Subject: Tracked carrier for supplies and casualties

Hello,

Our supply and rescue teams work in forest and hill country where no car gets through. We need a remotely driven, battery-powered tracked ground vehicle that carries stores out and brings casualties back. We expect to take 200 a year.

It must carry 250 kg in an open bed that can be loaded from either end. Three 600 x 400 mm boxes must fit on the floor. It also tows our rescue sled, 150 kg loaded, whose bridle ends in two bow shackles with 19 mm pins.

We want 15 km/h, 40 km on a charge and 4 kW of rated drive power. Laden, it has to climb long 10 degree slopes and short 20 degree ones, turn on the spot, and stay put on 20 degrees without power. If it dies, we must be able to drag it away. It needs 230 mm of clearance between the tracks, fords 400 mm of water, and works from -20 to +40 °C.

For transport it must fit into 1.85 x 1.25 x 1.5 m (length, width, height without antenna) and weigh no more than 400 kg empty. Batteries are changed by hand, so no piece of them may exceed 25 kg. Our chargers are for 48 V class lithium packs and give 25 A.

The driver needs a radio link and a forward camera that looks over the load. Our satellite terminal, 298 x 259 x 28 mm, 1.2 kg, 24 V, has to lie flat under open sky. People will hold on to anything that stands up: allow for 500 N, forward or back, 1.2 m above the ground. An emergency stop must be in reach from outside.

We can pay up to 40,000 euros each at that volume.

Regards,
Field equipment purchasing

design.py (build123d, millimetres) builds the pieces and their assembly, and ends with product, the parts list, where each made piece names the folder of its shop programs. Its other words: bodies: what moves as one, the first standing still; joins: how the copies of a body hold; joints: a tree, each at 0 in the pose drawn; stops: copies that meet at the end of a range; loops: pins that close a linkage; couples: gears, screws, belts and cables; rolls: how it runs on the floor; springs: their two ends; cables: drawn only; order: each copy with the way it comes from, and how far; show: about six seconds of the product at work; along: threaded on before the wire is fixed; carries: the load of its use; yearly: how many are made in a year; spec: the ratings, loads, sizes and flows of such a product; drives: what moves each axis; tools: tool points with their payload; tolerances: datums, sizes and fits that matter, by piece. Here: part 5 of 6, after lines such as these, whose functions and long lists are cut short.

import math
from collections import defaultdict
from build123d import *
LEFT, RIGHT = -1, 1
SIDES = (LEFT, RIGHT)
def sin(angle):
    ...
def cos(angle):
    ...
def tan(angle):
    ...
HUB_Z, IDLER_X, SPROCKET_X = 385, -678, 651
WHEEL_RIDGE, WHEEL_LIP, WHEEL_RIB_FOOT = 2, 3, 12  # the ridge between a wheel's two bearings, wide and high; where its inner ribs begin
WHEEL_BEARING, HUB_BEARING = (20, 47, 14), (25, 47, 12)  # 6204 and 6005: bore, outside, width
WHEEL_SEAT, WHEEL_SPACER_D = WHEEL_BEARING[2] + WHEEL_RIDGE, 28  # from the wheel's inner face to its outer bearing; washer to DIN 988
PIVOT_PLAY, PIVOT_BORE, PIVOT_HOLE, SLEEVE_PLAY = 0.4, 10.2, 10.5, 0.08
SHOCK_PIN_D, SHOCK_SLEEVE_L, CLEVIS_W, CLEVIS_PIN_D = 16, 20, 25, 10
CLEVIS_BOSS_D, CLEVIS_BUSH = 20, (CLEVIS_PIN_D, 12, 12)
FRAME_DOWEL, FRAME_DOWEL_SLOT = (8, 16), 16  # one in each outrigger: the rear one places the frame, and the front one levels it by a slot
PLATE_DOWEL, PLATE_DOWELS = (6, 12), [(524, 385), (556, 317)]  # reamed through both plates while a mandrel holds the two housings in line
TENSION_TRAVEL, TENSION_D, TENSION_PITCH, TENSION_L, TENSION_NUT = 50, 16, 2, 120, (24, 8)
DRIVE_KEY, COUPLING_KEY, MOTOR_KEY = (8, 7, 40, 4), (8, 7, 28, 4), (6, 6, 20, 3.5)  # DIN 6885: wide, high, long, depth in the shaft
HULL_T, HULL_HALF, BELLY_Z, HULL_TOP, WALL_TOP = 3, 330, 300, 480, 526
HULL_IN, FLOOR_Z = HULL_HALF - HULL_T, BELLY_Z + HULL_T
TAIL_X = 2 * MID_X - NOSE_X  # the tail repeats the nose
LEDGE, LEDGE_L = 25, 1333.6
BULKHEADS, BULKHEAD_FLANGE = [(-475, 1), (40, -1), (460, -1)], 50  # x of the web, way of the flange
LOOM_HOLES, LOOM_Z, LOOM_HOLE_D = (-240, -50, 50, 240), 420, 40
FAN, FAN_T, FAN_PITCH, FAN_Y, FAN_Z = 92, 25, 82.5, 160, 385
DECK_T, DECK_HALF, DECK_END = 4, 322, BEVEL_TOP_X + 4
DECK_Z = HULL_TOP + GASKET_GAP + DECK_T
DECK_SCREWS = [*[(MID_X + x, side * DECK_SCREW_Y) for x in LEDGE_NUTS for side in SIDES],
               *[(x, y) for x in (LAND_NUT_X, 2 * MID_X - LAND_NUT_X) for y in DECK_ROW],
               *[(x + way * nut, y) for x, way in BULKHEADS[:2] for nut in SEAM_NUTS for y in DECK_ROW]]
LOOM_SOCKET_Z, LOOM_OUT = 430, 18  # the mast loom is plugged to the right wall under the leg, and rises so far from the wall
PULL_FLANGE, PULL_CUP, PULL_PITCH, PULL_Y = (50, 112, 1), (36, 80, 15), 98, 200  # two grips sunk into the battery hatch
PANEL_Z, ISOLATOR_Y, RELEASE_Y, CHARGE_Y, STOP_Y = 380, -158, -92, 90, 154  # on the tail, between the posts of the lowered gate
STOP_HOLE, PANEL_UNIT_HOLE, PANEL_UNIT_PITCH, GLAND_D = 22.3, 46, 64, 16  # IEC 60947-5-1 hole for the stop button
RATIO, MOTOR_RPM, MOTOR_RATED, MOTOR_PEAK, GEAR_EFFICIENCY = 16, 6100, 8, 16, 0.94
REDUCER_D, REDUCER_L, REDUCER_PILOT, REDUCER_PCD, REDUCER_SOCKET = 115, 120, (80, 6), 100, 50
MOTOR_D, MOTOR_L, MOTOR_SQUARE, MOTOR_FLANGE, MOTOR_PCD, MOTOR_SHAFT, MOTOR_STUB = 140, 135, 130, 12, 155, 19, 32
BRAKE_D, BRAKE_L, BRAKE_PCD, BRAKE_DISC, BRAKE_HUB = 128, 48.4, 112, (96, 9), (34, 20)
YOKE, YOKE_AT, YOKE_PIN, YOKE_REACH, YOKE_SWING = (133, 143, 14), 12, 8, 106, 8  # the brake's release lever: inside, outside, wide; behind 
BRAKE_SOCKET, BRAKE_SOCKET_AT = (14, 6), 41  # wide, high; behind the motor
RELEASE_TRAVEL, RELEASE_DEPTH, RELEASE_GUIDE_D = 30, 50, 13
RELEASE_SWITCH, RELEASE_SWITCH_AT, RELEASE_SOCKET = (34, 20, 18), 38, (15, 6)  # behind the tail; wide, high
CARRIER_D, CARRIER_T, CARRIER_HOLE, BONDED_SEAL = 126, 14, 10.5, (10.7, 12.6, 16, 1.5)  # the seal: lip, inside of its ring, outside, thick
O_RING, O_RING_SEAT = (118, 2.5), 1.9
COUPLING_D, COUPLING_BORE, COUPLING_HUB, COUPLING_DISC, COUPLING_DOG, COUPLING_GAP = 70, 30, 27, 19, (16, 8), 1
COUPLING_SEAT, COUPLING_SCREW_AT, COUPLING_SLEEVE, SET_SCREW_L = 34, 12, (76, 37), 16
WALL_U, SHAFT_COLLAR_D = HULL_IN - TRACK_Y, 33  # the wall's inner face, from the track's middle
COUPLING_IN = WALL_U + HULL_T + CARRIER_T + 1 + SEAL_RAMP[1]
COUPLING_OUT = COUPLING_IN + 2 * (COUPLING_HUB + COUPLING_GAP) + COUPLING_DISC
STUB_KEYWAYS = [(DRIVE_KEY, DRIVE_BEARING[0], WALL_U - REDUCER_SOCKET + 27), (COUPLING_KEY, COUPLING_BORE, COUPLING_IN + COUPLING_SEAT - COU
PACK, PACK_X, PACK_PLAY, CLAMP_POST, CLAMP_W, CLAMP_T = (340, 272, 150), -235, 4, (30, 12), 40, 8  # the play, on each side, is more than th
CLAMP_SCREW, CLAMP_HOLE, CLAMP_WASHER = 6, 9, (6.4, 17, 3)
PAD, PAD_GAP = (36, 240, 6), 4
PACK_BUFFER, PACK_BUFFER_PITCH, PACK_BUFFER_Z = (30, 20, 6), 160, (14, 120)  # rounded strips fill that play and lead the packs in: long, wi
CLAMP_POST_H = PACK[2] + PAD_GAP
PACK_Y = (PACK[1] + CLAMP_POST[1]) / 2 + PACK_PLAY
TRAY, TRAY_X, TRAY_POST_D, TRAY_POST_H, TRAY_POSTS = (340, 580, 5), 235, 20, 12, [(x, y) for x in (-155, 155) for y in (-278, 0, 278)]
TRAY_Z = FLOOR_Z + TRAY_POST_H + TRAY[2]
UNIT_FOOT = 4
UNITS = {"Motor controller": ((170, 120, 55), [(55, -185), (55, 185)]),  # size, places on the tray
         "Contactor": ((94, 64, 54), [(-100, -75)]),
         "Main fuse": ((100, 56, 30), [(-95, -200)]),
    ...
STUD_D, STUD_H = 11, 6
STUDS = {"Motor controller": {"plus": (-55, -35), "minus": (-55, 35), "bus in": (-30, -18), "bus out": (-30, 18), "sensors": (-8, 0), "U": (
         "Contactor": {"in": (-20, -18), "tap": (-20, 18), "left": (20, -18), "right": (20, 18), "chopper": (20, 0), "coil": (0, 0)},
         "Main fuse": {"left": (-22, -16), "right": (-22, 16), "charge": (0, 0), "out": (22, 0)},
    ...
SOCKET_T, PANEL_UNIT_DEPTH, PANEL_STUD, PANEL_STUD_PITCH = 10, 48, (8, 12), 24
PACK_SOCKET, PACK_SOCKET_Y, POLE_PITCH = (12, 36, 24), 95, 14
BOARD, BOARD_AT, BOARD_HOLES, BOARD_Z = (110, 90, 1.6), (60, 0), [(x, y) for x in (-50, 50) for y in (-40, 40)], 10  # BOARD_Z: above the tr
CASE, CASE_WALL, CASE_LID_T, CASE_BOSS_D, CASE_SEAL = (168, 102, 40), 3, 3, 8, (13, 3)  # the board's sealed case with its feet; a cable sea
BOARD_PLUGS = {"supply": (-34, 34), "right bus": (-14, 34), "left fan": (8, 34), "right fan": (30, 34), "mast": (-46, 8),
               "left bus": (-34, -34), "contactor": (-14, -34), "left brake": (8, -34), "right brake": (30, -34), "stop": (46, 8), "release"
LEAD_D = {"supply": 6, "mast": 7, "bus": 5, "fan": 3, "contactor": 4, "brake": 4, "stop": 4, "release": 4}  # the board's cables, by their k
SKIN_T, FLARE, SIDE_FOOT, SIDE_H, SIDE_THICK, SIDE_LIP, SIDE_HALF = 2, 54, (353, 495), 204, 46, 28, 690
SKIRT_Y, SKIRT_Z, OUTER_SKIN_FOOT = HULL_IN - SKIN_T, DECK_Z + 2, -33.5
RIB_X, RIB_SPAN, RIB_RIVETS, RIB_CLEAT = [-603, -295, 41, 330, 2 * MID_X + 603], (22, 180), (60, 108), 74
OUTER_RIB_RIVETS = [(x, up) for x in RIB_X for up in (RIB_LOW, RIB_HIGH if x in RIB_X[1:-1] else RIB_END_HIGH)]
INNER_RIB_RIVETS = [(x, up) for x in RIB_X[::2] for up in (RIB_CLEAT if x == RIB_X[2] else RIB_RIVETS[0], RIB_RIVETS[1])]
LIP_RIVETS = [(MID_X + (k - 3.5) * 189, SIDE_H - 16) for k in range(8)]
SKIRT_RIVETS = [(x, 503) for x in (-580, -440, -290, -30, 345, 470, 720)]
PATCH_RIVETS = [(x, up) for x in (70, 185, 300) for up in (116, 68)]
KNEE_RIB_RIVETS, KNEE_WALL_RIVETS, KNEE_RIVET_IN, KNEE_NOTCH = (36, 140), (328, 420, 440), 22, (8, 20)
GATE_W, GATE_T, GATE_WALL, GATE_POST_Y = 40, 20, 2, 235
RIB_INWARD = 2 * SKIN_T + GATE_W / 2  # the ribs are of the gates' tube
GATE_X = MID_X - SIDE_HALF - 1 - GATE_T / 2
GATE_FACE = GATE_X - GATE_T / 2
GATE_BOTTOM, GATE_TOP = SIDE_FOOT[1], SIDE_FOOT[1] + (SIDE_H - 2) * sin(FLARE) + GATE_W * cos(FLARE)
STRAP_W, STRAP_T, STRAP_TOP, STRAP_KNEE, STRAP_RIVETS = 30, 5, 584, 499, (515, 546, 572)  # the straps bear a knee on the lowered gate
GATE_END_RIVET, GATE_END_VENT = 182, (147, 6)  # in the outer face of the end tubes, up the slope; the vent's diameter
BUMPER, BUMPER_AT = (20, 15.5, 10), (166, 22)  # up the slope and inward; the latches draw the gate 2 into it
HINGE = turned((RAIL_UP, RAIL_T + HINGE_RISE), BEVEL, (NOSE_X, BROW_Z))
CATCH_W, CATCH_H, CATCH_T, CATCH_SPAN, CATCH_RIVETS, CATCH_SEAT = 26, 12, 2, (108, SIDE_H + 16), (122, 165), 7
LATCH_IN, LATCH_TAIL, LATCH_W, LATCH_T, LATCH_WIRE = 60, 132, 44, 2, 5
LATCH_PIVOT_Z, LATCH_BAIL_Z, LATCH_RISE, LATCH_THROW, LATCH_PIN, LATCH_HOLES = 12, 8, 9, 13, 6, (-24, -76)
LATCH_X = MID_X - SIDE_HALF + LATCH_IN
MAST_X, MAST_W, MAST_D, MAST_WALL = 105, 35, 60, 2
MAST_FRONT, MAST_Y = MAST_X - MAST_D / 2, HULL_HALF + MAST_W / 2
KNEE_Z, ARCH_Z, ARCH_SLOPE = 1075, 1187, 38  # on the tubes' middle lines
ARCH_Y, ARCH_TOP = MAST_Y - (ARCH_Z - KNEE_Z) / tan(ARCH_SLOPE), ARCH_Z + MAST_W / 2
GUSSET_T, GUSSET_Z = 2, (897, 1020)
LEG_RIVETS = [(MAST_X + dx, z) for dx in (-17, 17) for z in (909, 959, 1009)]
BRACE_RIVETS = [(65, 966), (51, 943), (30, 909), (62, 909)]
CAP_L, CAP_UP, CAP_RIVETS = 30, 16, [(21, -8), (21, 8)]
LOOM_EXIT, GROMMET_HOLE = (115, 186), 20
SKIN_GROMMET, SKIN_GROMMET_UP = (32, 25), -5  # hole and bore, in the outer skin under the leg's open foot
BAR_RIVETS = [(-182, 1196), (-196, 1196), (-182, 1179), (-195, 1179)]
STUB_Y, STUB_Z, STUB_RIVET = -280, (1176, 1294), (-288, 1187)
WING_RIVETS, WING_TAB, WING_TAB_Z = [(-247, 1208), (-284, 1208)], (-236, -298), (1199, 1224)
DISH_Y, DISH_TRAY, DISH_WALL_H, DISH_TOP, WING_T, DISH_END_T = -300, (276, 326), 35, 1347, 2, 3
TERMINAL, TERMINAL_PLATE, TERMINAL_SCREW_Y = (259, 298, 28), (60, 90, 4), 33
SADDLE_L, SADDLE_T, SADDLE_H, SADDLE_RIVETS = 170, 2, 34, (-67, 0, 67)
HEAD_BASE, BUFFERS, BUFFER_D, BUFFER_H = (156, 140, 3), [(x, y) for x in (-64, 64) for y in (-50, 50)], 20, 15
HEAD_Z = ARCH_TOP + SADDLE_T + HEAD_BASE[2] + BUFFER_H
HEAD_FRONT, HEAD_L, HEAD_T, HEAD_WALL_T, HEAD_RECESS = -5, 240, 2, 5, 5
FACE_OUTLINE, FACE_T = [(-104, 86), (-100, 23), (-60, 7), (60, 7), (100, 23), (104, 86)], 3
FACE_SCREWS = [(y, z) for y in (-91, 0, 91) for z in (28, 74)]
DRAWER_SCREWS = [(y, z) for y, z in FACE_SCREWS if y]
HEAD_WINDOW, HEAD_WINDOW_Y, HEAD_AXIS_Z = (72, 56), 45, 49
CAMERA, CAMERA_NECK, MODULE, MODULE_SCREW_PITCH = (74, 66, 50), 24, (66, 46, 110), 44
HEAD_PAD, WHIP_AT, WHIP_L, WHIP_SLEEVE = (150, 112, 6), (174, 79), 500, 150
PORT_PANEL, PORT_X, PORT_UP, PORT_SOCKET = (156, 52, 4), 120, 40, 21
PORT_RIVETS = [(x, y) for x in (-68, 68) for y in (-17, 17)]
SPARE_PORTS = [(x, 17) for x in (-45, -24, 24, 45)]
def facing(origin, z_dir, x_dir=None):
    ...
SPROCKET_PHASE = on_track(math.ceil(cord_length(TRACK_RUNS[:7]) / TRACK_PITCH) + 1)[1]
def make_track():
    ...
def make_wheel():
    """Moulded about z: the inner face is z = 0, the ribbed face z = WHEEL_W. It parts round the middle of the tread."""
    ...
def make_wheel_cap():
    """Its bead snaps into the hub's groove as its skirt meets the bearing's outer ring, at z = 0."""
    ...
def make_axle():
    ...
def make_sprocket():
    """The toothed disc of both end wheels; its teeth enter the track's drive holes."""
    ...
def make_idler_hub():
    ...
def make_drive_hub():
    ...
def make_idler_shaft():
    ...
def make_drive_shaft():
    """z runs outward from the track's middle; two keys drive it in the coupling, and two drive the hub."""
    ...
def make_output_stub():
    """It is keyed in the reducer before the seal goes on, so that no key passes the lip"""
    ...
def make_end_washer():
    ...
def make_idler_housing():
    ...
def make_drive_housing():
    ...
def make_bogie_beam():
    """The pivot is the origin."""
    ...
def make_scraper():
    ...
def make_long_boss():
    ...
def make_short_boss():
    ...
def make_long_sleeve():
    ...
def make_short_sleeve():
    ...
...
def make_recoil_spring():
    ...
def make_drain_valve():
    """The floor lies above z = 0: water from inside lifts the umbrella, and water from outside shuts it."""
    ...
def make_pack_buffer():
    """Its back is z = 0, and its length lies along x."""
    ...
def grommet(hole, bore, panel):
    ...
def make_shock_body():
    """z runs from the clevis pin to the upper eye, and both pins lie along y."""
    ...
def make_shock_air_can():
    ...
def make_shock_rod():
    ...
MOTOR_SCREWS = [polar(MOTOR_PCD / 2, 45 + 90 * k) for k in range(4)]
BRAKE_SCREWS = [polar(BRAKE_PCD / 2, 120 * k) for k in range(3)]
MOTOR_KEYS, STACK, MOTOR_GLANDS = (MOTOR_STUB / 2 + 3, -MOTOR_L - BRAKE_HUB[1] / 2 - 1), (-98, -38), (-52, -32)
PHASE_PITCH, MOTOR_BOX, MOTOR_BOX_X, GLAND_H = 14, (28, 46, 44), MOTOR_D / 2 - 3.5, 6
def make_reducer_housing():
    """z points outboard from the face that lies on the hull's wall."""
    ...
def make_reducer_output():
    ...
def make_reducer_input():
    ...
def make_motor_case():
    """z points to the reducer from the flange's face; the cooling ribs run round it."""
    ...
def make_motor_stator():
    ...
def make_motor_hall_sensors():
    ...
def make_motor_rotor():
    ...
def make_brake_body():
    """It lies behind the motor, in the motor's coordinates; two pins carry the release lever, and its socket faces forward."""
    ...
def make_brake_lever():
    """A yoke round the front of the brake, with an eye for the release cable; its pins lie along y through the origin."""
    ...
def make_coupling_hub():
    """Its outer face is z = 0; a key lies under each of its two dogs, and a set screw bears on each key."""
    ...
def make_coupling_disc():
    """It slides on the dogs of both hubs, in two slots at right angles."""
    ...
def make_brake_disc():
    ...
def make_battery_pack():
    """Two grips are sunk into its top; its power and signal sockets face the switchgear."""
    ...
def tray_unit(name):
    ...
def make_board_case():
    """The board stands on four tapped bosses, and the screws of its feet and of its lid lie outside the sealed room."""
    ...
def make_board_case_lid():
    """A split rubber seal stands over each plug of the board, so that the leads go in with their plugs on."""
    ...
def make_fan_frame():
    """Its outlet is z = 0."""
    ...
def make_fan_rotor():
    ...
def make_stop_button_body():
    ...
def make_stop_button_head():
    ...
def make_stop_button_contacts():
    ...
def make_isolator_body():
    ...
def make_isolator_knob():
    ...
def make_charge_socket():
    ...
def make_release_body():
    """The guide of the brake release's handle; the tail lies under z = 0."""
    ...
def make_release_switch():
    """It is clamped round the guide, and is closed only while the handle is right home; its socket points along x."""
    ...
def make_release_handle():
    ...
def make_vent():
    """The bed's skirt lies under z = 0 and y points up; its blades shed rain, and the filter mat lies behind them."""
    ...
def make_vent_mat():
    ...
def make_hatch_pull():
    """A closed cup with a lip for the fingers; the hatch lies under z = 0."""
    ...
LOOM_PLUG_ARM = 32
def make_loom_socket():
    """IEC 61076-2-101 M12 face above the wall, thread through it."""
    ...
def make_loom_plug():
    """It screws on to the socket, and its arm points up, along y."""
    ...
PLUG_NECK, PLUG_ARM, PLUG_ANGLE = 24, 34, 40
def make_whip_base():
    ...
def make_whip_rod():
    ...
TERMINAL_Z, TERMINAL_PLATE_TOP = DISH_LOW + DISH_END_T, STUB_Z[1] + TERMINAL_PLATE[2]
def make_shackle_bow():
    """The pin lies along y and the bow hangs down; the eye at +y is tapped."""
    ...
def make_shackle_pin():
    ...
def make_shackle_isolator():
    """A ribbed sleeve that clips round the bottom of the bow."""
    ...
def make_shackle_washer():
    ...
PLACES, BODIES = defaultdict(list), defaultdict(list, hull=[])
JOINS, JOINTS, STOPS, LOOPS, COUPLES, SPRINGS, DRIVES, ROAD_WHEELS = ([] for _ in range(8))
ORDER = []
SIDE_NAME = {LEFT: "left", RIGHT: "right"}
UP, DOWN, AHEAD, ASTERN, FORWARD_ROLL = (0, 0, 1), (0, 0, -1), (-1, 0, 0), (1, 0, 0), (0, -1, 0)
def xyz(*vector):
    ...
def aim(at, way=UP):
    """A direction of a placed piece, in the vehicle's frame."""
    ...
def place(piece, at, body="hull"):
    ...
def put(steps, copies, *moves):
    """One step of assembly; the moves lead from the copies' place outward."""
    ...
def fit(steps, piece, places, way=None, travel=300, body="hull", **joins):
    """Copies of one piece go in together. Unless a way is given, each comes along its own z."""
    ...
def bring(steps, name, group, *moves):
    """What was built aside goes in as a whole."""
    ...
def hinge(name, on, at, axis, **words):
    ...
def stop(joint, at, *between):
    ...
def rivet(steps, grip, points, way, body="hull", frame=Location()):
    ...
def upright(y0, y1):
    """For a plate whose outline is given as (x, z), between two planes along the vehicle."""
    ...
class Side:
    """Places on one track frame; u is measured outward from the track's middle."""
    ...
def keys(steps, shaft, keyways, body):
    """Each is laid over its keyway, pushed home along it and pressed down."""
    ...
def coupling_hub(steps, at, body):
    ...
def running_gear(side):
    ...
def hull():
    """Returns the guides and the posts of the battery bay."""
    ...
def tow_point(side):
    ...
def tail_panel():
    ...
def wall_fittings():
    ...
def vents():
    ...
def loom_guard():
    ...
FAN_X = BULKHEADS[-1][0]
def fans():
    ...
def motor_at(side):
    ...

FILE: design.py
def drive_unit(side):
    drive, rotor, own = f"{side.name} drive", f"{side.name} rotor", []
    motor, wall, lever = motor_at(side.side), side.across((SPROCKET_X, HUB_Z), WALL_U), f"{side.name} brake lever"
    stub = side.across((SPROCKET_X, HUB_Z), angle=SPROCKET_PHASE + 90)  # the coupling's hubs stand a quarter turn apart
    output, yoke = stub * Pos(0, 0, WALL_U), motor * Pos(0, 0, -MOTOR_L - YOKE_AT)
    put(own, [place("Reducer housing", wall), carrier := place("Reducer output", output, drive), sun := place("Reducer input", wall, rotor)])
    keyed = []
    put(keyed, [place("Motor case", motor), stator := place("Motor stator", motor), place("Motor Hall sensors", motor), shaft := place("Motor rotor", motor, rotor)])
    fit(keyed, "Motor key", [motor * facing((MOTOR_SHAFT / 2 - MOTOR_KEY[3], 0, z), ASTERN, UP) for z in MOTOR_KEYS], body=rotor)
    bring(own, f"{side.name} motor", keyed, side.inward * 100)
    fit(own, "Cap screw M8x20, thread lock", [motor * facing((x, y, -MOTOR_FLANGE), DOWN) for x, y in MOTOR_SCREWS])
    put(own, [place("Brake body", motor), place("Brake disc", motor, rotor), place("Brake lever", yoke, lever)], side.inward * 100)
    fit(own, "Cap screw M6x60, thread lock", [motor * facing((x, y, -MOTOR_L - BRAKE_L), DOWN) for x, y in BRAKE_SCREWS])
    bring(ORDER, f"{side.name} drive unit", own, side.inward * (LEDGE + REDUCER_PILOT[1] + 2), (0, 0, 300))

    hinge(lever, "hull", yoke.position, (0, 0, side.side), range=[0, YOKE_SWING])
    COUPLES.append({"follows": lever, "drive": "brake release", "ratio": round(YOKE_SWING / RELEASE_TRAVEL, 4), "cable": True})

    keyed = []
    fit(keyed, "Output stub", [stub], body=drive)
    keys(keyed, stub, STUB_KEYWAYS[:1], drive)
    bring(ORDER, f"{side.name} stub", keyed, side.out * 200)
    sealed = []
    seat = fit(sealed, "Seal carrier", [wall * Pos(0, 0, HULL_T)])
    fit(sealed, "Shaft seal", [wall * Pos(0, 0, HULL_T + CARRIER_T) * Rot(180, 0, 0)], side.out, press=seat)
    fit(sealed, "O ring", [wall * Pos(0, 0, HULL_T + O_RING_SEAT / 2)], side.inward)
    bring(ORDER, f"{side.name} seal", sealed, side.out * 200)
    heads = [wall * Pos(x, y, HULL_T + CARRIER_T) for x, y in REDUCER_SCREWS]
    for at in heads:
        put(ORDER, [place("Bonded seal ring", at), place("Bonded seal lip", at)], side.out * 200)
    fit(ORDER, "Cap screw M10x30, thread lock", [at * Pos(0, 0, BONDED_SEAL[3]) for at in heads])
    keys(ORDER, stub, STUB_KEYWAYS[1:], drive)
    coupling_hub(ORDER, stub * Pos(0, 0, COUPLING_IN), drive)
    fit(ORDER, "Coupling disc", [stub * Pos(0, 0, COUPLING_IN + COUPLING_HUB + COUPLING_GAP)], travel=100, body=drive)
    fit(ORDER, "Coupling sleeve", [stub * Pos(0, 0, (COUPLING_IN + COUPLING_OUT - COUPLING_SLEEVE[1]) / 2)], travel=100, body=drive)
    hinge(rotor, "hull", motor.position, FORWARD_ROLL)
    COUPLES.append({"follows": rotor, "drive": drive, "ratio": RATIO, "between": [sun, carrier], "unit": True})
    DRIVES.append({"joint": drive, "by": [stator, shaft], "rated": round(MOTOR_RATED * RATIO * GEAR_EFFICIENCY), "peak": round(MOTOR_PEAK * RATIO * GEAR_EFFICIENCY),
                   "speed": MOTOR_RPM * 6 / RATIO, "brake": True})


CASE_PLACE = Pos(TRAY_X + BOARD_AT[0], BOARD_AT[1], TRAY_Z)
BOARD_PLACE = CASE_PLACE * Pos(0, 0, BOARD_Z)


def electrics(guides, posts):
    own, top = [], Pos(TRAY_X, 0, TRAY_Z)
    fit(own, "Equipment tray", [top * Pos(0, 0, -TRAY[2])])
    for name, (size, places) in UNITS.items():
        fit(own, name, [top * Pos(x, y) for x, y in places])
        fit(own, "Button screw M5x10, thread lock", [top * Pos(x + dx, y + dy, UNIT_FOOT) for x, y in places for dx, dy in unit_screws(size)])
    fit(own, "Board case", [CASE_PLACE])
    fit(own, "Button screw M5x10, thread lock", [CASE_PLACE * Pos(x, y, UNIT_FOOT) for x, y in CASE_SCREWS])
    fit(own, "Control board", [BOARD_PLACE])
    fit(own, "Cap screw M3x6, nylon patch", [BOARD_PLACE * Pos(x, y, BOARD[2]) for x, y in BOARD_HOLES])
    fit(own, "Board case lid", [CASE_PLACE * Pos(0, 0, CASE[2])])
    bring(ORDER, "switchgear", own, (0, 0, 300))
    fit(ORDER, "Button screw M6x12, thread lock", [top * Pos(x, y) for x, y in TRAY_POSTS])
    for side, guide, post in zip(SIDES, guides, posts[::2]):
        along_guide = [pack * PACK_Y + way * PACK_BUFFER_PITCH / 2 for pack in SIDES for way in (-1, 1)]
        at = [facing((PACK_X + side * (PACK[0] / 2 + PACK_PLAY), y, FLOOR_Z + PACK_BUFFER_Z[0]), (-side, 0, 0), (0, 1, 0)) for y in along_guide]
        fit(ORDER, "Pack buffer", at, travel=100, glue=[guide])
        for way, stuck_to in ((-side, post), (side, posts[1])):
            at = [facing((PACK_X, side * PACK_Y - way * (PACK[1] / 2 + PACK_PLAY), FLOOR_Z + z), (0, way, 0), ASTERN) for z in PACK_BUFFER_Z]
            fit(ORDER, "Pack buffer", at, travel=100, glue=[stuck_to])
    fit(ORDER, "Battery pack", [Pos(PACK_X, side * PACK_Y, FLOOR_Z) for side in SIDES])
    own, under = [], Pos(PACK_X, 0, FLOOR_Z + CLAMP_POST_H)
    bar = fit(own, "Pack clamp", [under])
    fit(own, "Pack pad", [under * Pos(0, side * PACK_Y, -PAD[2]) for side in SIDES], DOWN, glue=bar)
    bring(ORDER, "pack clamp", own, (0, 0, 300))
    fit(ORDER, "Clamp washer", [under * Pos(0, y, CLAMP_T) for y in CLAMP_POSTS])
    fit(ORDER, "Cap screw M6x20, nylon patch", [under * Pos(0, y, CLAMP_T + CLAMP_WASHER[2]) for y in CLAMP_POSTS])


def deck():
    fit(ORDER, "Deck gasket", [Pos(0, 0, HULL_TOP)])
    for piece in ("Front deck", "Rear deck"):
        fit(ORDER, piece, [Pos(0, 0, DECK_Z - DECK_T)])
    own = []
    fit(own, "Battery hatch", [Pos(0, 0, DECK_Z - DECK_T)])
    fit(own, "Hatch pull", [Pos(x, y, DECK_Z) for x, y in PULLS])
    rivet(own, 5, [(x, y, DECK_Z + PULL_FLANGE[2]) for x, y in PULL_RIVETS], UP)
    bring(ORDER, "hatch", own, (0, 0, 300))
    fit(ORDER, "Button screw M5x10, nylon patch", [Pos(x, y, DECK_Z) for x, y in DECK_SCREWS])


# ---------------------------------------------------------------- bed
def on_side(side, inward, x=0, way=1):
    """For a sheet in the plane of a bed side, its outer face so far inward."""
    flipped = side * way < 0
    return facing(on_flare(side, x, 0, inward + SKIN_T * flipped), Vector(off_flare(side)) * -side * way, (way, 0, 0))


def bed_side(side):
    own, out = [], Vector(off_flare(side))
    fit(own, f"{SIDE_NAME[side].title()} side skin", [Location()])
    ribs = fit(own, "Side rib", [facing(on_flare(side, x, RIB_SPAN[0], RIB_INWARD), up_flare(side), out) for x in RIB_X], ASTERN, travel=1500)
    rivet(own, 4, [on_flare(side, x, up, SIDE_THICK) for x, up in INNER_RIB_RIVETS if (x, up) not in CLEAT_HOLES], -out)
    fit(own, "Outer skin", [on_side(side, SKIN_T)], -Vector(up_flare(side)))
    fit(own, "Skin grommet", [facing(on_flare(side, MAST_X, SKIN_GROMMET_UP, SKIN_T), out)], travel=30)
    fit(own, "Side doubler", [on_side(side, 0)], out)
    rivet(own, 4, [on_flare(side, x, up) for x, up in LIP_RIVETS + PATCH_RIVETS] + [on_flare(side, x, up, SKIN_T) for x, up in OUTER_RIB_RIVETS], out)
    for k, way in ((0, -1), (-1, 1)):
        fit(own, "Gate bumper", [facing(on_flare(side, RIB_X[k] + way * GATE_T / 2, *BUMPER_AT), (way, 0, 0))], glue=[ribs[k]])
    bring(ORDER, f"{SIDE_NAME[side]} bed side", own, (0, 0, 400))
    rivet(ORDER, 5, [(x, side * SKIRT_Y, z) for x, z in SKIRT_RIVETS], (0, -side, 0))
    for end, own_side in zip(ENDS.values(), (side, -side)):
        fit(ORDER, "Side knee A" if own_side == RIGHT else "Side knee B", [end], aim(end, AHEAD))
        rivet(ORDER, 6, [on_flare(own_side, KNEE_X, up, RIB_INWARD) for up in KNEE_RIB_RIVETS], AHEAD, frame=end)
    rivet(ORDER, 7, [(x, side * HULL_IN, z) for x, z in KNEE_FOOT_RIVETS], (0, -side, 0))


GATE_SWING = {"front": 90, "rear": 180}  # the front gate comes to lie on the tracks, and the rear one hangs down the tail on its rubber stops
WIRE_DROOP, LEVER_SWING, BAIL_LIFT = {"front": 15, "rear": 77}, 130, 150


def gate(name, rests):
    """It hangs on two pins that pull out, and a toggle latch on each rim draws it against the bed's sides."""
    end, body, own = ENDS[name], f"{name} gate", []
    up = aim(end, UP)
    bottom = fit(own, "Gate bottom rail", [end * BOTTOM_RAIL_AT], body=body)
    posts = []
    for piece, across in (("Gate hinge post", (-GATE_POST_Y, GATE_POST_Y)), ("Gate post", (0,))):
        posts += fit(own, piece, [end * facing((GATE_X, y, GATE_BOTTOM + GATE_W), UP, (0, 1, 0)) for y in across], body=body, weld=bottom)
    ends = [fit(own, piece, [end * gate_end_at(side)], aim(end, AHEAD), body=body, weld=bottom)[0] for side, piece in zip(SIDES, ("Gate end A", "Gate end B"))]
    fit(own, "Gate top rail", [end * TOP_RAIL_AT], up, body=body, weld=posts + ends)
    catches = []
    for side, end_tube in zip(SIDES, ends):
        fit(own, "Tube plug", [end * gate_end_at(side) * Pos(0, 0, GATE_END_CUT[3])], body=body, press=[end_tube])
        at = end * facing(on_flare(side, GATE_FACE, 0, SIDE_THICK / 2), up_flare(side), Vector(AHEAD).cross(Vector(up_flare(side))))
        catches += fit(own, "Latch catch", [at], aim(end, AHEAD), body=body)
        rivet(own, 4, [(0, CATCH_T, up) for up in CATCH_RIVETS], (0, 1, 0), body, at)
        rivet(own, 2, [on_flare(side, GATE_X, GATE_END_RIVET)], off_flare(side), body, end)
    straps = fit(own, "Hinge strap", [end * Pos(0, side * GATE_POST_Y, 0) for side in SIDES], aim(end, AHEAD), body=body)
    rivet(own, STRAP_T + GATE_WALL, [(GATE_FACE - STRAP_T, side * GATE_POST_Y, z) for side in SIDES for z in STRAP_RIVETS], AHEAD, body, end)
    bring(ORDER, body, own, aim(end, (-200, 0, 200)))
    pins = [end * facing((HINGE[0], side * GATE_POST_Y, HINGE[1]), (0, -1, 0), (-cos(WIRE_DROOP[name]), 0, -sin(WIRE_DROOP[name]))) for side in SIDES]
    for number, at in enumerate(pins, 1):
        pin = f"{name} gate pin {number}"
        put(ORDER, [place("Hinge pin", at, pin), place("Pin wire", at, pin)], aim(at) * 55, aim(end, (-200, 0, 0)))
        hinge(pin, "hull", at.position, aim(at), slack=True)  # it also pulls out, once its wire is unhooked

    freed = {}
    for side, catch in zip(SIDES, catches):
        at = end * facing(on_flare(side, LATCH_X, SIDE_H, SIDE_THICK / 2), up_flare(side), AHEAD)
        lever, bail = (f"{name} latch {side + 2} {part}" for part in ("lever", "bail"))
        base, handle, hoop = place("Latch base", at), place("Latch lever", at, lever), place("Latch bail", at, bail)
        put(ORDER, [base, handle, hoop], aim(at, (6, 0, 0)), aim(at, (0, 0, 100)))
        rivet(ORDER, 4, [(x, 0, LATCH_T) for x in LATCH_HOLES], UP, frame=at)
        hinge(lever, "hull", (at * Pos(0, 0, LATCH_PIVOT_Z)).position, aim(at, (0, 1, 0)), range=[0, LEVER_SWING], after={bail: BAIL_LIFT}, holds_by=[handle, base])
        hinge(bail, lever, (at * Pos(-LATCH_THROW, 0, LATCH_BAIL_Z)).position, aim(at, (0, -1, 0)), slack=True)
        freed |= {lever: LEVER_SWING, bail: BAIL_LIFT}
    hinge(body, "hull", (end * Pos(HINGE[0], 0, HINGE[1])).position, aim(end, FORWARD_ROLL), range=[0, GATE_SWING[name]], after=freed, holds_by=[hoop, catch])
    if name == "rear":
        stop(body, GATE_SWING[name], posts[0], rests[1])


# ---------------------------------------------------------------- mast, head and terminal
def mast():
    for side in SIDES:
        fit(ORDER, f"{SIDE_NAME[side].title()} mast brace", [brace_at(side)])
    own = []
    bar = fit(own, "Arch bar", [BAR_AT])
    for side in SIDES:
        slope = fit(own, f"{SIDE_NAME[side].title()} arch slope", [slope_at(side)], AHEAD, weld=bar)
        fit(own, "Mast leg", [leg_at(side)], AHEAD, weld=slope)
    fit(own, "Mast grommet", [Pos(*LOOM_EXIT, ARCH_TOP)], travel=50)
    bring(ORDER, "arch", own, (0, 0, 800))
    for side in SIDES:
        rivet(ORDER, 7, [(x, side * SKIRT_Y, z) for x, z in LEG_FOOT_RIVETS + BRACE_FOOT_RIVETS], (0, -side, 0))
        for face in (-1, 1):
            y = side * MAST_Y + face * MAST_W / 2
            fit(ORDER, "Mast gusset", [upright(y, y + face * GUSSET_T)], (0, face, 0), travel=100)
            rivet(ORDER, 4, [(x, y + face * GUSSET_T, z) for x, z in LEG_RIVETS + BRACE_RIVETS], (0, face, 0))
        cap = Pos(0, side * MAST_Y, 0) * CAP_FRAME
        fit(ORDER, "Brace cap", [cap], AHEAD)
        rivet(ORDER, 4, [(x, y, GUSSET_T) for x, y in CAP_RIVETS], UP, frame=cap)
        inward = -Vector(off_flare(side))
        fit(ORDER, "Mast cleat", [on_side(side, SIDE_THICK, x, way) for x, way in CLEATS[1:]], (0, -side, 0), travel=100)
        fit(ORDER, "Mast cleat", [on_side(side, SIDE_THICK, *CLEATS[0])], AHEAD, travel=100)
        for grip, on_rib in ((4, False), (6, True)):
            rivet(ORDER, grip, [on_flare(side, x, up, SIDE_THICK + SKIN_T) for x, up in CLEAT_HOLES if ((x, up) in INNER_RIB_RIVETS) == on_rib], inward)


HEAD_AT = Pos(HEAD_FRONT, 0, HEAD_Z)


def head_plane(x):
    return HEAD_AT * Plane.YZ.offset(x).location


def head():
    own, top = [], Pos(MAST_X, 0, ARCH_TOP)
    shell = fit(own, "Head shell", [HEAD_AT])
    fit(own, "Head pad", [Pos(MAST_X, 0, HEAD_Z + HEAD_T)], weld=shell)
    walls = fit(own, "Head wall", [head_plane(HEAD_RECESS)], UP, weld=shell) + fit(own, "Rear head wall", [head_plane(HEAD_INSIDE[1])], UP, weld=shell)
    fit(own, "Head lid", [HEAD_AT * Pos(0, 0, HEAD_TOP)], weld=shell + walls)
    fit(own, "Head roof", [HEAD_AT], weld=walls)
    whip = Pos(*WHIP_AT, HEAD_Z + HEAD_TOP + HEAD_T)
    put(own, [place("Whip base", whip), place("Whip rod", whip)], (0, 0, 100))
    put(own, [place("Whip nut", whip * facing((0, 0, -HEAD_T), DOWN))], (0, 0, -40), (0, HEAD_WINDOW_Y - WHIP_AT[1], 0), (200, 0, 0))
    for side in SIDES:
        unit, at = [], HEAD_AT * port_frame(side)
        face = at * Pos(0, -3, PORT_PANEL[2])
        fit(unit, "Port panel", [at])
        fit(unit, "Port socket", [face])
        fit(unit, "Port nut", [at * facing((0, -3, 0), DOWN)])
        fit(unit, "Button screw M4x6, thread lock", [face * Pos(x, y) for x, y in SPARE_PORTS])
        bring(own, f"{SIDE_NAME[side]} port", unit, aim(at) * 100)
        rivet(own, 6, [(x, y, PORT_PANEL[2]) for x, y in PORT_RIVETS], UP, frame=at)
        fit(own, "Port plug", [face])

    unit, front, rear = [], HEAD_RECESS - FACE_T, HEAD_L - HEAD_RECESS
    fit(unit, "Camera panel", [head_plane(front)])
    camera = HEAD_AT * facing((front, HEAD_WINDOW_Y, HEAD_AXIS_Z), AHEAD, (0, -1, 0))
    put(unit, [place("Camera", camera), place("Camera window", camera)], (-100, 0, 0))
    fit(unit, "Button screw M4x8, thread lock", [head_plane(HEAD_RECESS) * Pos(screw) for screw in module_screws(HEAD_WINDOW_Y)])
    bring(own, "camera", unit, (-100, 0, 0))
    unit = []
    fit(unit, "Radio panel", [head_plane(rear)])
    for piece, side in (("Network switch", RIGHT), ("Radio", LEFT)):
        fit(unit, piece, [HEAD_AT * facing((rear, side * HEAD_WINDOW_Y, HEAD_AXIS_Z), AHEAD, (0, 1, 0))])
        fit(unit, "Button screw M4x8, thread lock", [head_plane(rear + FACE_T) * Pos(screw) for screw in module_screws(side * HEAD_WINDOW_Y)])
    bring(own, "radios", unit, (200, 0, 0))
    fit(own, "Button screw M4x8, thread lock", [HEAD_AT * facing((x, y, z), way) for x, way, screws in ((front, AHEAD, FACE_SCREWS), (rear + FACE_T, ASTERN, DRAWER_SCREWS)) for y, z in screws])
    for x, y in BUFFERS:
        at = Pos(MAST_X + x, y, HEAD_Z - BUFFER_H)
        put(own, [place("Buffer stud", at), place("Buffer rubber", at), place("Buffer stud", at * facing((0, 0, BUFFER_H), DOWN))], (0, 0, -100))

    seat = []
    saddle = fit(seat, "Head saddle", [top])
    fit(seat, "Head base", [top * Pos(0, 0, SADDLE_T)], weld=saddle)
    bring(ORDER, "head seat", seat, (0, 0, 300))
    for face in (-1, 1):
        rivet(ORDER, 4, [(MAST_X + face * (MAST_D / 2 + SADDLE_T), y, SADDLE_RIVET_Z) for y in SADDLE_RIVETS], (face, 0, 0))
    bring(ORDER, "head", own, (0, 0, 200))
    fit(ORDER, "Lock nut M6", [top * facing((x, y, SADDLE_T), DOWN) for x, y in BUFFERS], travel=60)


def terminal():
    own = []
    post = fit(own, "Terminal post", [STUB_AT])
    fit(own, "Terminal plate", [Pos(MAST_X, STUB_Y, STUB_Z[1])], weld=post)
    for face in (-1, 1):
        x = MAST_X + face * (MAST_D / 2 + GUSSET_T)
        fit(own, "Shoulder plate", [Plane.YZ.offset(min(x, x - face * GUSSET_T)).location], (face, 0, 0))
        rivet(own, 4, [(x, *STUB_RIVET)], (face, 0, 0))
        fit(own, "Front tray wing" if face < 0 else "Rear tray wing", [Location()], (face, 0, 0))
        for grip, hole in zip((4, 6), WING_RIVETS):
            rivet(own, grip, [(x + face * WING_T, *hole)], (face, 0, 0))
    for way in (-1, 1):
        fit(own, "Tray end", [Pos(MAST_X, DISH_Y + way * DISH_TRAY[1] / 2, DISH_TOP) * Rot(0, 0, 90 + 90 * way)], (0, way, 0))
    for piece, deep, way in (("Button screw M4x12", 0, 1), ("Lock nut M4", WING_T + DISH_END_T, -1)):
        fit(own, piece, [facing((MAST_X + face * (DISH_TRAY[0] / 2 - deep), y, z), (face * way, 0, 0)) for face in (-1, 1) for y, z in DISH_SCREWS], travel=40)
    fit(own, "Satellite terminal", [Pos(MAST_X, DISH_Y, TERMINAL_Z)])
    fit(own, "Button screw M6x12, nylon patch", [facing((MAST_X, STUB_Y + way * TERMINAL_SCREW_Y, STUB_Z[1]), DOWN) for way in (-1, 1)])
    bring(ORDER, "terminal", own, (0, -300, 0))
    for face in (-1, 1):
        rivet(ORDER, 4, [(MAST_X + face * (MAST_D / 2 + GUSSET_T), y, z) for y, z in BAR_RIVETS + SHOULDER_SLOPE_RIVETS], (face, 0, 0))


def build():
    guides, posts = hull()
    rests = tail_panel()
    wall_fittings()
    fans()
    for side in SIDES:
        tow_point(side)
        drive_unit(Side(side))
    for side in SIDES:
        running_gear(Side(side))
    electrics(guides, posts)
    for side in SIDES:
        bed_side(side)
    deck()
    vents()
    mast()
    loom_guard()
    head()
    terminal()
    for name in ENDS:
        gate(name, rests)


build()


# ================================================================ cables
def cable(diameter, colour, *corners):
    """A cable along straight runs, with bends of a little over three diameters' radius at the corners."""
    points = [Vector(corner) for corner in corners]
    ways = [(b - a).normalized() for a, b in zip(points, points[1:])]
    stations = [(points[0], ways[0])]
    for corner, come, go in zip(points[1:], ways, ways[1:]):
        reach = 3.3 * diameter * tan(come.get_angle(go) / 2)
        stations += [(corner - come * reach, come), (corner + go * reach, go)]
    stations.append((points[-1], ways[-1]))
    return {"d": diameter, "finish": f"{colour} rubber", "through": [["hull", xyz(point), xyz(way)] for point, way in stations]}


def stud(unit, name, height, side=LEFT):
    """The top of a terminal on the tray, and the corner above it."""
    size, places = UNITS[unit]
    x, y = Vector(places[0 if side == LEFT else -1]).X + TRAY_X + STUDS[unit][name][0], places[0 if side == LEFT else -1][1] + STUDS[unit][name][1]
    return [(x, y, TRAY_Z + size[2] + STUD_H), (x, y, height)]


def header(name, height):
    foot = (BOARD_PLACE * Pos(*BOARD_PLUGS[name], BOARD[2])).position
    return [foot, (foot.X, foot.Y, height)]


def aft(y, z):
    """Through a grommet of the fan bulkhead."""
    return [(FAN_X - 35, y, z), (FAN_X + 40, y, z)]


def to_panel(y, height):
    """Over the motors and down to a stud of the isolator or the charge socket."""
    x = TAIL_X - PANEL_UNIT_DEPTH - PANEL_STUD[1] / 2
    return [(SPROCKET_X - 60, y, height), (x, y, height), (x, y, PANEL_Z + PANEL_STUD[0] / 2)]


def release_cable():
    """Its sheath ends on the left brake's lever and its wire on the right one's, so that it draws the two together."""
    x, y = SPROCKET_X - YOKE_REACH, HULL_IN - REDUCER_L - MOTOR_L - YOKE_AT
    behind_brakes, turn = SPROCKET_X + BRAKE_D / 2 + 18, -y - 32
    line = cable(5, "black", (TAIL_X - RELEASE_TRAVEL - 11, RELEASE_Y, PANEL_Z), (behind_brakes, RELEASE_Y, PANEL_Z), (behind_brakes, 0, PANEL_Z),
                 (x - 38, 0, HUB_Z), (x - 38, turn, HUB_Z), (x, turn, HUB_Z), (x, -y, HUB_Z))
    line["through"][0][0], line["through"][-1][0] = "brake release", "left brake lever"
    line["through"].append(["right brake lever", xyz(x, y, HUB_Z), xyz(0, 1, 0)])
    return line

def cables():
    socket_x, lead_in, motor_x = PACK_X + PACK[0] / 2 + PACK_SOCKET[0], BULKHEADS[1][0] + 26, SPROCKET_X - MOTOR_BOX_X - MOTOR_BOX[0] / 2 - GLAND_H
    pole, brake_y = PANEL_STUD_PITCH / 2, HULL_IN - REDUCER_L - MOTOR_L - BRAKE_SOCKET_AT
    switch_x, switch_z = TAIL_X - RELEASE_SWITCH_AT, PANEL_Z + RELEASE_SWITCH[0] - RELEASE_SWITCH[1] / 2 + RELEASE_SOCKET[1]
    loom = [cable(10, "red", *stud("Contactor", "in", 447), *aft(-53, 428), *to_panel(ISOLATOR_Y + pole, 469)),
            cable(10, "red", *stud("Main fuse", "out", 420), (330, -124, 420), *aft(-58, 417), *to_panel(ISOLATOR_Y - pole, 464)),
            cable(6, "red", *stud("Main fuse", "charge", 466), *aft(50, 427), *to_panel(CHARGE_Y - pole, 464)),
            cable(6, "black", *stud("Return bar", "charge", 464), *aft(56, 417), *to_panel(CHARGE_Y + pole, 461)),
            cable(8, "red", *stud("Contactor", "tap", 407), *stud("Converter fuse", "in", 407)[::-1]),
            cable(4, "red", *stud("Converter fuse", "out", 392), (163, 140, 392), *stud("Converter", "plus", 392)[::-1]),
            cable(4, "black", *stud("Return bar", "converter", 380), *stud("Converter", "minus", 380)[::-1]),
            cable(8, "red", *stud("Contactor", "chopper", 421), *stud("Brake chopper", "plus", 421)[::-1]),
            cable(8, "black", *stud("Return bar", "chopper", 423), *stud("Brake chopper", "minus", 423)[::-1]),
            *[cable(8, "orange", *stud("Brake chopper", lead, 395), *stud("Dump resistor", lead, 395)[::-1]) for lead in ("out", "back")],
            cable(LEAD_D["supply"], "grey", *stud("Converter", "out", 392), *header("supply", 392)[::-1]),
            cable(LEAD_D["contactor"], "grey", *stud("Contactor", "coil", 402), *header("contactor", 402)[::-1]),
            cable(LEAD_D["stop"], "grey", *header("stop", 411), *aft(44, 411), (560, 8, 411), (TAIL_X - 30, 8, 411), (TAIL_X - 30, STOP_Y, 416), (TAIL_X - 30, STOP_Y, PANEL_Z + 19)),
            cable(LEAD_D["release"], "grey", *header("release", 411), *aft(-44, 411), (560, -8, 411), (switch_x - 25, -8, 430), (switch_x, RELEASE_Y, 430), (switch_x, RELEASE_Y, switch_z)),
            release_cable()]
    for side, name in SIDE_NAME.items():
        power, signal, glands = side * PACK_Y - PACK_SOCKET_Y, side * PACK_Y + PACK_SOCKET_Y, [side * (HULL_IN - REDUCER_L + z) for z in MOTOR_GLANDS]
        for colour, y, terminal_stud in (("red", power - POLE_PITCH / 2, stud("Main fuse", name, 458)), ("black", power + POLE_PITCH / 2, stud("Return bar", f"{name} pack", 410))):
            loom.append(cable(8, colour, (socket_x, y, LOOM_Z), (lead_in, y, LOOM_Z), *terminal_stud[::-1]))
        for phase, k in zip("UVW", (1, 0, -1)):
            z, gland_z = LOOM_Z + 9 * k, HUB_Z + k * PHASE_PITCH
            loom.append(cable(8, "orange", *stud("Motor controller", phase, z, side), (387, side * 185, z), (FAN_X - 35, side * 238, z), (FAN_X + 30, side * 238, z),
                              (motor_x - 20, glands[0], gland_z), (motor_x, glands[0], gland_z)))
        loom += [cable(8, "red", *stud("Contactor", name, 412), *stud("Motor controller", "plus", 412, side)[::-1]),
                 cable(8, "black", *stud("Return bar", name, 434), *stud("Motor controller", "minus", 434, side)[::-1]),
                 cable(5, "grey", *stud("Motor controller", "sensors", LOOM_Z, side), (330, side * 248, LOOM_Z), (FAN_X + 40, side * 248, LOOM_Z), (motor_x - 13, glands[1], HUB_Z), (motor_x, glands[1], HUB_Z)),
                 cable(LEAD_D["bus"], "grey", *header(f"{name} bus", 460), *stud("Motor controller", "bus in", 460, side)[::-1]),
                 cable(5, "grey", *stud("Motor controller", "bus out", 445, side), (lead_in, signal, LOOM_Z), (socket_x, signal, LOOM_Z)),
                 cable(LEAD_D["brake"], "grey", *header(f"{name} brake", 420), *aft(side * 42, 420), (566, side * brake_y, HUB_Z), (SPROCKET_X - BRAKE_D / 2 - BRAKE_SOCKET[1], side * brake_y, HUB_Z)),
                 cable(LEAD_D["fan"], "grey", *header(f"{name} fan", 459), (FAN_X - 35, side * 42, 429), (FAN_X + 18, side * 42, 429), (FAN_X + 18, side * 60, 442), (FAN_X + 18, side * 95, 420), (FAN_X + 18, side * (FAN_Y - FAN / 2), 420))]

    arm = Vector(0, -sin(PLUG_ANGLE), cos(PLUG_ANGLE))
    tips = {side: [(HEAD_AT * port_frame(side) * Pos(Vector(0, -3, PORT_PANEL[2] + PLUG_NECK) + arm * reach)).position for reach in (PLUG_ARM, PLUG_ARM + 26)] for side in SIDES}
    in_leg, boss_y = HULL_HALF + LOOM_OUT, STUB_Y + TERMINAL_PLATE[1] / 2 + 12
    return loom + [
        cable(LEAD_D["mast"], "black", *header("mast", 441), (120, 240, 441), (MAST_X, 280, LOOM_SOCKET_Z), (MAST_X, HULL_HALF - 12, LOOM_SOCKET_Z)),
        cable(7, "black", (MAST_X, in_leg, LOOM_SOCKET_Z + LOOM_PLUG_ARM), (MAST_X, in_leg, KNEE_Z - 11), (*LOOM_EXIT, ARCH_Z + 2), (*LOOM_EXIT, ARCH_TOP + 20), tips[RIGHT][0]),
        cable(5, "black", *tips[LEFT], (tips[LEFT][0].X, boss_y, tips[LEFT][1].Z), (tips[LEFT][0].X, boss_y, TERMINAL_PLATE_TOP)),
        *head_leads()]


def head_leads():
    """From both sockets and the camera to the switch, and from the radio to the switch and the whip. Their loops let the drawer come right out."""
    end_x, z = HEAD_FRONT + HEAD_L - HEAD_RECESS - MODULE[2], HEAD_Z + HEAD_AXIS_Z
    ports = {side: [(HEAD_AT * port_frame(side) * Pos(0, -3, PORT_PANEL[2] - deep)).position for deep in (13, 23)] for side in SIDES}
    return [
        cable(3, "grey", *ports[RIGHT], (22, 90, z + 8), (22, 66, z + 8), (end_x, 66, z + 8)),
        cable(3, "grey", *ports[LEFT], (30, -88, z + 12), (30, 30, z + 12), (end_x, 30, z + 12)),
        cable(4, "grey", (HEAD_FRONT + HEAD_RECESS - FACE_T + 16, HEAD_WINDOW_Y, z), (50, HEAD_WINDOW_Y, z), (50, -55, z - 22), (82, -55, z - 22), (82, 50, z - 12), (end_x, 50, z - 12)),
        cable(4, "grey", (end_x, 25, z - 10), (end_x - 22, 25, z - 10), (end_x - 22, -25, z - 10), (end_x, -25, z - 10)),
        cable(2, "black", (end_x, -45, z + 14), (60, -45, z + 14), (60, -45, z + 30), (WHIP_AT[0] - 20, WHIP_AT[1], z + 28), (*WHIP_AT, z + 28), (*WHIP_AT, HEAD_Z + HEAD_TOP - 10))]


def placed(name, piece):
    return [at * piece for at in PLACES[name]]


if __name__ == "__main__":
    assembly = Compound(children=[
        *placed("Track", make_track()),  # Track
        *placed("Hull tub", make_hull_tub()),  # Hull tub
        *placed("Deck nut", make_deck_nut()),  # Deck nut
        *placed("Wall nut", make_wall_nut()),  # Wall nut
        *placed("Tail guard", make_tail_guard()),  # Tail guard
        *placed("Left hull wall", make_left_hull_wall()),  # Left hull wall
        *placed("Right hull wall", make_right_hull_wall()),  # Right hull wall
        *placed("Air duct", make_air_duct()),  # Air duct
        *placed("Duct cheek", make_duct_cheek()),  # Duct cheek
        *placed("Tow eye", make_tow_eye()),  # Tow eye
        *placed("Wall rib", make_wall_rib()),  # Wall rib
        *placed("Pack guide", make_pack_guide()),  # Pack guide
        *placed("Bulkhead", make_bulkhead()),  # Bulkhead
        *placed("Fan bulkhead", make_fan_bulkhead()),  # Fan bulkhead
        *placed("Deck ledge", make_deck_ledge()),  # Deck ledge
        *placed("Outrigger", make_outrigger()),  # Outrigger
        *placed("Frame dowel", dowel(*FRAME_DOWEL)),  # Frame dowel
        *placed("Clamp post", make_clamp_post()),  # Clamp post
        *placed("Tray post", make_tray_post()),  # Tray post
        *placed("Tow backing plate", make_tow_backing_plate()),  # Tow backing plate
        *placed("Hinge rail", make_hinge_rail()),  # Hinge rail
        *placed("Hinge lug", make_hinge_lug()),  # Hinge lug
        *placed("Button screw M5x10, thread lock", button_screw(5, 10)),  # Button screw M5x10, thread lock
        *placed("Stop button body", make_stop_button_body()),  # Stop button body
        *placed("Stop button head", make_stop_button_head()),  # Stop button head
        *placed("Stop button nut", plain_nut(22, 27, 6)),  # Stop button nut
        *placed("Stop button contacts", make_stop_button_contacts()),  # Stop button contacts
        *placed("Isolator body", make_isolator_body()),  # Isolator body
        *placed("Isolator knob", make_isolator_knob()),  # Isolator knob
        *placed("Charge socket", make_charge_socket()),  # Charge socket
        *placed("Release body", make_release_body()),  # Release body
        *placed("Release handle", make_release_handle()),  # Release handle
        *placed("Release nut", plain_nut(GLAND_D, 22, 5)),  # Release nut
        *placed("Release switch", make_release_switch()),  # Release switch
        *placed("Vent", make_vent()),  # Vent
        *placed("Vent filter mat", make_vent_mat()),  # Vent filter mat
        *placed("Button screw M5x12, nylon patch", button_screw(5, 12)),  # Button screw M5x12, nylon patch
        *placed("Drain valve", make_drain_valve()),  # Drain valve
        *placed("Rivet, grip 3", blind_rivet(3)),  # Rivet, grip 3
        *placed("Loom socket", make_loom_socket()),  # Loom socket
        *placed("Loom socket nut", plain_nut(GLAND_D, 20, 4)),  # Loom socket nut
        *placed("Loom plug", make_loom_plug()),  # Loom plug
        *placed("Loom guard", make_loom_guard()),  # Loom guard
        *placed("Fan frame", make_fan_frame()),  # Fan frame
        *placed("Fan rotor", make_fan_rotor()),  # Fan rotor
        *placed("Cap screw M4x35", cap_screw(4, 35)),  # Cap screw M4x35
        *placed("Lock nut M4", nyloc_nut(4)),  # Lock nut M4
        *placed("Bulkhead grommet", grommet(LOOM_HOLE_D, LOOM_HOLE_D - 8, HULL_T)),  # Bulkhead grommet
        *placed("Tow bracket", make_tow_bracket()),  # Tow bracket
        *placed("Button screw M8x16, thread lock", button_screw(8, 16)),  # Button screw M8x16, thread lock
        *placed("Shackle washer", make_shackle_washer()),  # Shackle washer
        *placed("Shackle bow", make_shackle_bow()),  # Shackle bow
        *placed("Shackle isolator", make_shackle_isolator()),  # Shackle isolator
        *placed("Shackle pin", make_shackle_pin()),  # Shackle pin
        *placed("Reducer housing", make_reducer_housing()),  # Reducer housing
        *placed("Reducer output", make_reducer_output()),  # Reducer output
        *placed("Reducer input", make_reducer_input()),  # Reducer input
        *placed("Motor case", make_motor_case()),  # Motor case
        *placed("Motor stator", make_motor_stator()),  # Motor stator
        *placed("Motor Hall sensors", make_motor_hall_sensors()),  # Motor Hall sensors
        *placed("Motor rotor", make_motor_rotor()),  # Motor rotor
        *placed("Motor key", parallel_key(MOTOR_KEY)),  # Motor key
        *placed("Cap screw M8x20, thread lock", cap_screw(8, 20)),  # Cap screw M8x20, thread lock
        *placed("Brake body", make_brake_body()),  # Brake body
        *placed("Brake disc", make_brake_disc()),  # Brake disc
        *placed("Brake lever", make_brake_lever()),  # Brake lever
        *placed("Cap screw M6x60, thread lock", cap_screw(6, 60)),  # Cap screw M6x60, thread lock
        *placed("Seal carrier", make_seal_carrier()),  # Seal carrier
        *placed("Shaft seal", make_shaft_seal()),  # Shaft seal
        *placed("O ring", make_o_ring()),  # O ring
        *placed("Bonded seal ring", make_bonded_seal_ring()),  # Bonded seal ring
        *placed("Bonded seal lip", make_bonded_seal_lip()),  # Bonded seal lip
        *placed("Cap screw M10x30, thread lock", cap_screw(10, 30)),  # Cap screw M10x30, thread lock
        *placed("Output stub", make_output_stub()),  # Output stub
        *placed("Coupling key", square_ended_key(COUPLING_KEY)),  # Coupling key
        *placed("Coupling hub", make_coupling_hub()),  # Coupling hub
        *placed("Coupling disc", make_coupling_disc()),  # Coupling disc
        *placed("Coupling sleeve", plain_ring(COUPLING_D - 1, *COUPLING_SLEEVE)),  # Coupling sleeve
        *placed("Set screw M8x16, thread lock", make_set_screw()),  # Set screw M8x16, thread lock
        *placed("Inner frame plate", make_inner_frame_plate()),  # Inner frame plate
        *placed("Frame web", make_frame_web()),  # Frame web
        *placed("Long frame web", make_long_frame_web()),  # Long frame web
        *placed("Axle", make_axle()),  # Axle
        *placed("Tension block", make_tension_block()),  # Tension block
        *placed("Shock post", make_shock_post()),  # Shock post
        *placed("Shock ear", make_shock_ear()),  # Shock ear
        *placed("Outer frame plate", make_outer_frame_plate()),  # Outer frame plate
        *placed("Cover post", make_cover_post()),  # Cover post
        *placed("Pivot doubler", make_pivot_doubler()),  # Pivot doubler
        *placed("Bogie beam", make_bogie_beam()),  # Bogie beam
        *placed("Long boss", make_long_boss()),  # Long boss
        *placed("Scraper", make_scraper()),  # Scraper
        *placed("Bush", make_bush()),  # Bush
        *placed("Long sleeve", make_long_sleeve()),  # Long sleeve
        *placed("Button screw M10x75", button_screw(10, 75)),  # Button screw M10x75
        *placed("Lock nut M10", nyloc_nut(10)),  # Lock nut M10
        *placed("Shock body", make_shock_body()),  # Shock body
        *placed("Shock air can", make_shock_air_can()),  # Shock air can
        *placed("Shock rod", make_shock_rod()),  # Shock rod
        *placed("Shock sleeve", plain_ring(PIVOT_BORE, SHOCK_PIN_D - 0.05, SHOCK_SLEEVE_L)),  # Shock sleeve
        *placed("Arm plate", make_arm_plate()),  # Arm plate
        *placed("Arm web", make_arm_web()),  # Arm web
        *placed("Arm flange", make_arm_flange()),  # Arm flange
        *placed("Clevis boss", make_clevis_boss()),  # Clevis boss
        *placed("Clevis bush", plain_ring(CLEVIS_BUSH[0] + 0.05, CLEVIS_BUSH[1] + 0.04, CLEVIS_BUSH[2])),  # Clevis bush
        *placed("Short boss", make_short_boss()),  # Short boss
        *placed("Short sleeve", make_short_sleeve()),  # Short sleeve
        *placed("Button screw M10x60", button_screw(10, 60)),  # Button screw M10x60
        *placed("Bolt M10x80", hex_bolt(10, 80)),  # Bolt M10x80
        *placed("Clevis screw", make_clevis_screw()),  # Clevis screw
        *placed("Lock nut M8", nyloc_nut(8)),  # Lock nut M8
        *placed("Left shock cover", make_left_shock_cover()),  # Left shock cover
        *placed("Button screw M6x12, thread lock", button_screw(6, 12)),  # Button screw M6x12, thread lock
        *placed("Button screw M10x50, thread lock", button_screw(10, 50)),  # Button screw M10x50, thread lock
        *placed("Slide tube", make_slide_tube()),  # Slide tube
        *placed("Slide plug", make_slide_plug()),  # Slide plug
        *placed("Spring seat", make_spring_seat()),  # Spring seat
        *placed("Thrust plate", make_thrust_plate()),  # Thrust plate
        *placed("Spring rod", make_spring_rod()),  # Spring rod
        *placed("Recoil spring", make_recoil_spring()),  # Recoil spring
        *placed("Fork plate", make_fork_plate()),  # Fork plate
        *placed("Idler housing", make_idler_housing()),  # Idler housing
        *placed("Hub bearing inner ring", bearing_ring(HUB_BEARING, outer=False)),  # Hub bearing inner ring
        *placed("Hub bearing outer ring", bearing_ring(HUB_BEARING, outer=True)),  # Hub bearing outer ring
        *placed("Idler hub", make_idler_hub()),  # Idler hub
        *placed("Sprocket", make_sprocket()),  # Sprocket
        *placed("Idler shaft", make_idler_shaft()),  # Idler shaft
        *placed("End washer", make_end_washer()),  # End washer
        *placed("Bolt M10x20, thread lock", hex_bolt(10, 20)),  # Bolt M10x20, thread lock
        *placed("Fork keeper", make_fork_keeper()),  # Fork keeper
        *placed("Button screw M5x8, thread lock", button_screw(5, 8)),  # Button screw M5x8, thread lock
        *placed("Tension screw", hex_bolt(TENSION_D, TENSION_L)),  # Tension screw
        *placed("Tension lock nut", plain_nut(TENSION_D, *TENSION_NUT)),  # Tension lock nut
        *placed("Bearing plate", make_bearing_plate()),  # Bearing plate
        *placed("Plate dowel", dowel(*PLATE_DOWEL)),  # Plate dowel
        *placed("Cap screw M8x25, thread lock", cap_screw(8, 25)),  # Cap screw M8x25, thread lock
        *placed("Drive hub", make_drive_hub()),  # Drive hub
        *placed("Drive shaft", make_drive_shaft()),  # Drive shaft
        *placed("Drive housing", make_drive_housing()),  # Drive housing
        *placed("Drive bearing inner ring", drive_bearing_ring(outer=False)),  # Drive bearing inner ring
        *placed("Drive bearing outer ring", drive_bearing_ring(outer=True)),  # Drive bearing outer ring
        *placed("Drive key", square_ended_key(DRIVE_KEY)),  # Drive key
        *placed("Wheel", make_wheel()),  # Wheel
        *placed("Wheel bearing inner ring", bearing_ring(WHEEL_BEARING, outer=False)),  # Wheel bearing inner ring
        *placed("Wheel bearing outer ring", bearing_ring(WHEEL_BEARING, outer=True)),  # Wheel bearing outer ring
        *placed("Wheel spacer", plain_ring(WHEEL_BEARING[0] + 0.1, WHEEL_SPACER_D, WHEEL_RIDGE)),  # Wheel spacer
        *placed("Circlip", make_circlip()),  # Circlip
        *placed("Wheel cap", make_wheel_cap()),  # Wheel cap
        *placed("Button screw M10x25", button_screw(10, 25)),  # Button screw M10x25
        *placed("Right shock cover", make_right_shock_cover()),  # Right shock cover
        *placed("Equipment tray", make_equipment_tray()),  # Equipment tray
        *placed("Motor controller", tray_unit("Motor controller")),  # Motor controller
        *placed("Contactor", tray_unit("Contactor")),  # Contactor
        *placed("Main fuse", tray_unit("Main fuse")),  # Main fuse
        *placed("Converter", tray_unit("Converter")),  # Converter
        *placed("Converter fuse", tray_unit("Converter fuse")),  # Converter fuse
        *placed("Return bar", tray_unit("Return bar")),  # Return bar
        *placed("Brake chopper", tray_unit("Brake chopper")),  # Brake chopper
        *placed("Dump resistor", tray_unit("Dump resistor")),  # Dump resistor
        *placed("Board case", make_board_case()),  # Board case
        *placed("Board case lid", make_board_case_lid()),  # Board case lid
        *placed("Control board", make_control_board()),  # Control board
        *placed("Cap screw M3x6, nylon patch", cap_screw(3, 6)),  # Cap screw M3x6, nylon patch
        *placed("Battery pack", make_battery_pack()),  # Battery pack
        *placed("Pack clamp", make_pack_clamp()),  # Pack clamp
        *placed("Pack pad", make_pack_pad()),  # Pack pad
        *placed("Pack buffer", make_pack_buffer()),  # Pack buffer
        *placed("Clamp washer", plain_ring(*CLAMP_WASHER)),  # Clamp washer
        *placed("Cap screw M6x20, nylon patch", cap_screw(6, 20)),  # Cap screw M6x20, nylon patch
        *placed("Deck gasket", make_deck_gasket()),  # Deck gasket
        *placed("Front deck", make_front_deck()),  # Front deck
        *placed("Battery hatch", make_battery_hatch()),  # Battery hatch
        *placed("Hatch pull", make_hatch_pull()),  # Hatch pull
        *placed("Rear deck", make_rear_deck()),  # Rear deck
        *placed("Button screw M5x10, nylon patch", button_screw(5, 10)),  # Button screw M5x10, nylon patch
        *placed("Left side skin", make_left_side_skin()),  # Left side skin
        *placed("Side rib", make_side_rib()),  # Side rib
        *placed("Rivet, grip 4", blind_rivet(4)),  # Rivet, grip 4
        *placed("Outer skin", make_outer_skin()),  # Outer skin
        *placed("Skin grommet", grommet(*SKIN_GROMMET, SKIN_T)),  # Skin grommet
        *placed("Side knee A", make_side_knee_a()),  # Side knee A
        *placed("Side knee B", make_side_knee_b()),  # Side knee B
        *placed("Side doubler", make_side_doubler()),  # Side doubler
        *placed("Gate bumper", make_gate_bumper()),  # Gate bumper
        *placed("Rivet, grip 5", blind_rivet(5)),  # Rivet, grip 5
        *placed("Right side skin", make_right_side_skin()),  # Right side skin
        *placed("Left mast brace", make_left_mast_brace()),  # Left mast brace
        *placed("Right mast brace", make_right_mast_brace()),  # Right mast brace
        *placed("Arch bar", make_arch_bar()),  # Arch bar
        *placed("Left arch slope", make_left_arch_slope()),  # Left arch slope
        *placed("Mast leg", make_mast_leg()),  # Mast leg
        *placed("Right arch slope", make_right_arch_slope()),  # Right arch slope
        *placed("Mast grommet", grommet(GROMMET_HOLE, 15, MAST_WALL)),  # Mast grommet
        *placed("Rivet, grip 7", blind_rivet(7)),  # Rivet, grip 7
        *placed("Mast gusset", make_mast_gusset()),  # Mast gusset
        *placed("Brace cap", make_brace_cap()),  # Brace cap
        *placed("Mast cleat", make_mast_cleat()),  # Mast cleat
        *placed("Rivet, grip 6", blind_rivet(6)),  # Rivet, grip 6
        *placed("Head shell", make_head_shell()),  # Head shell
        *placed("Head pad", make_head_pad()),  # Head pad
        *placed("Head wall", make_head_wall()),  # Head wall
        *placed("Rear head wall", make_rear_head_wall()),  # Rear head wall
        *placed("Head lid", make_head_lid()),  # Head lid
        *placed("Head roof", make_head_roof()),  # Head roof
        *placed("Whip base", make_whip_base()),  # Whip base
        *placed("Whip rod", make_whip_rod()),  # Whip rod
        *placed("Whip nut", plain_nut(GLAND_D, 20, 4)),  # Whip nut
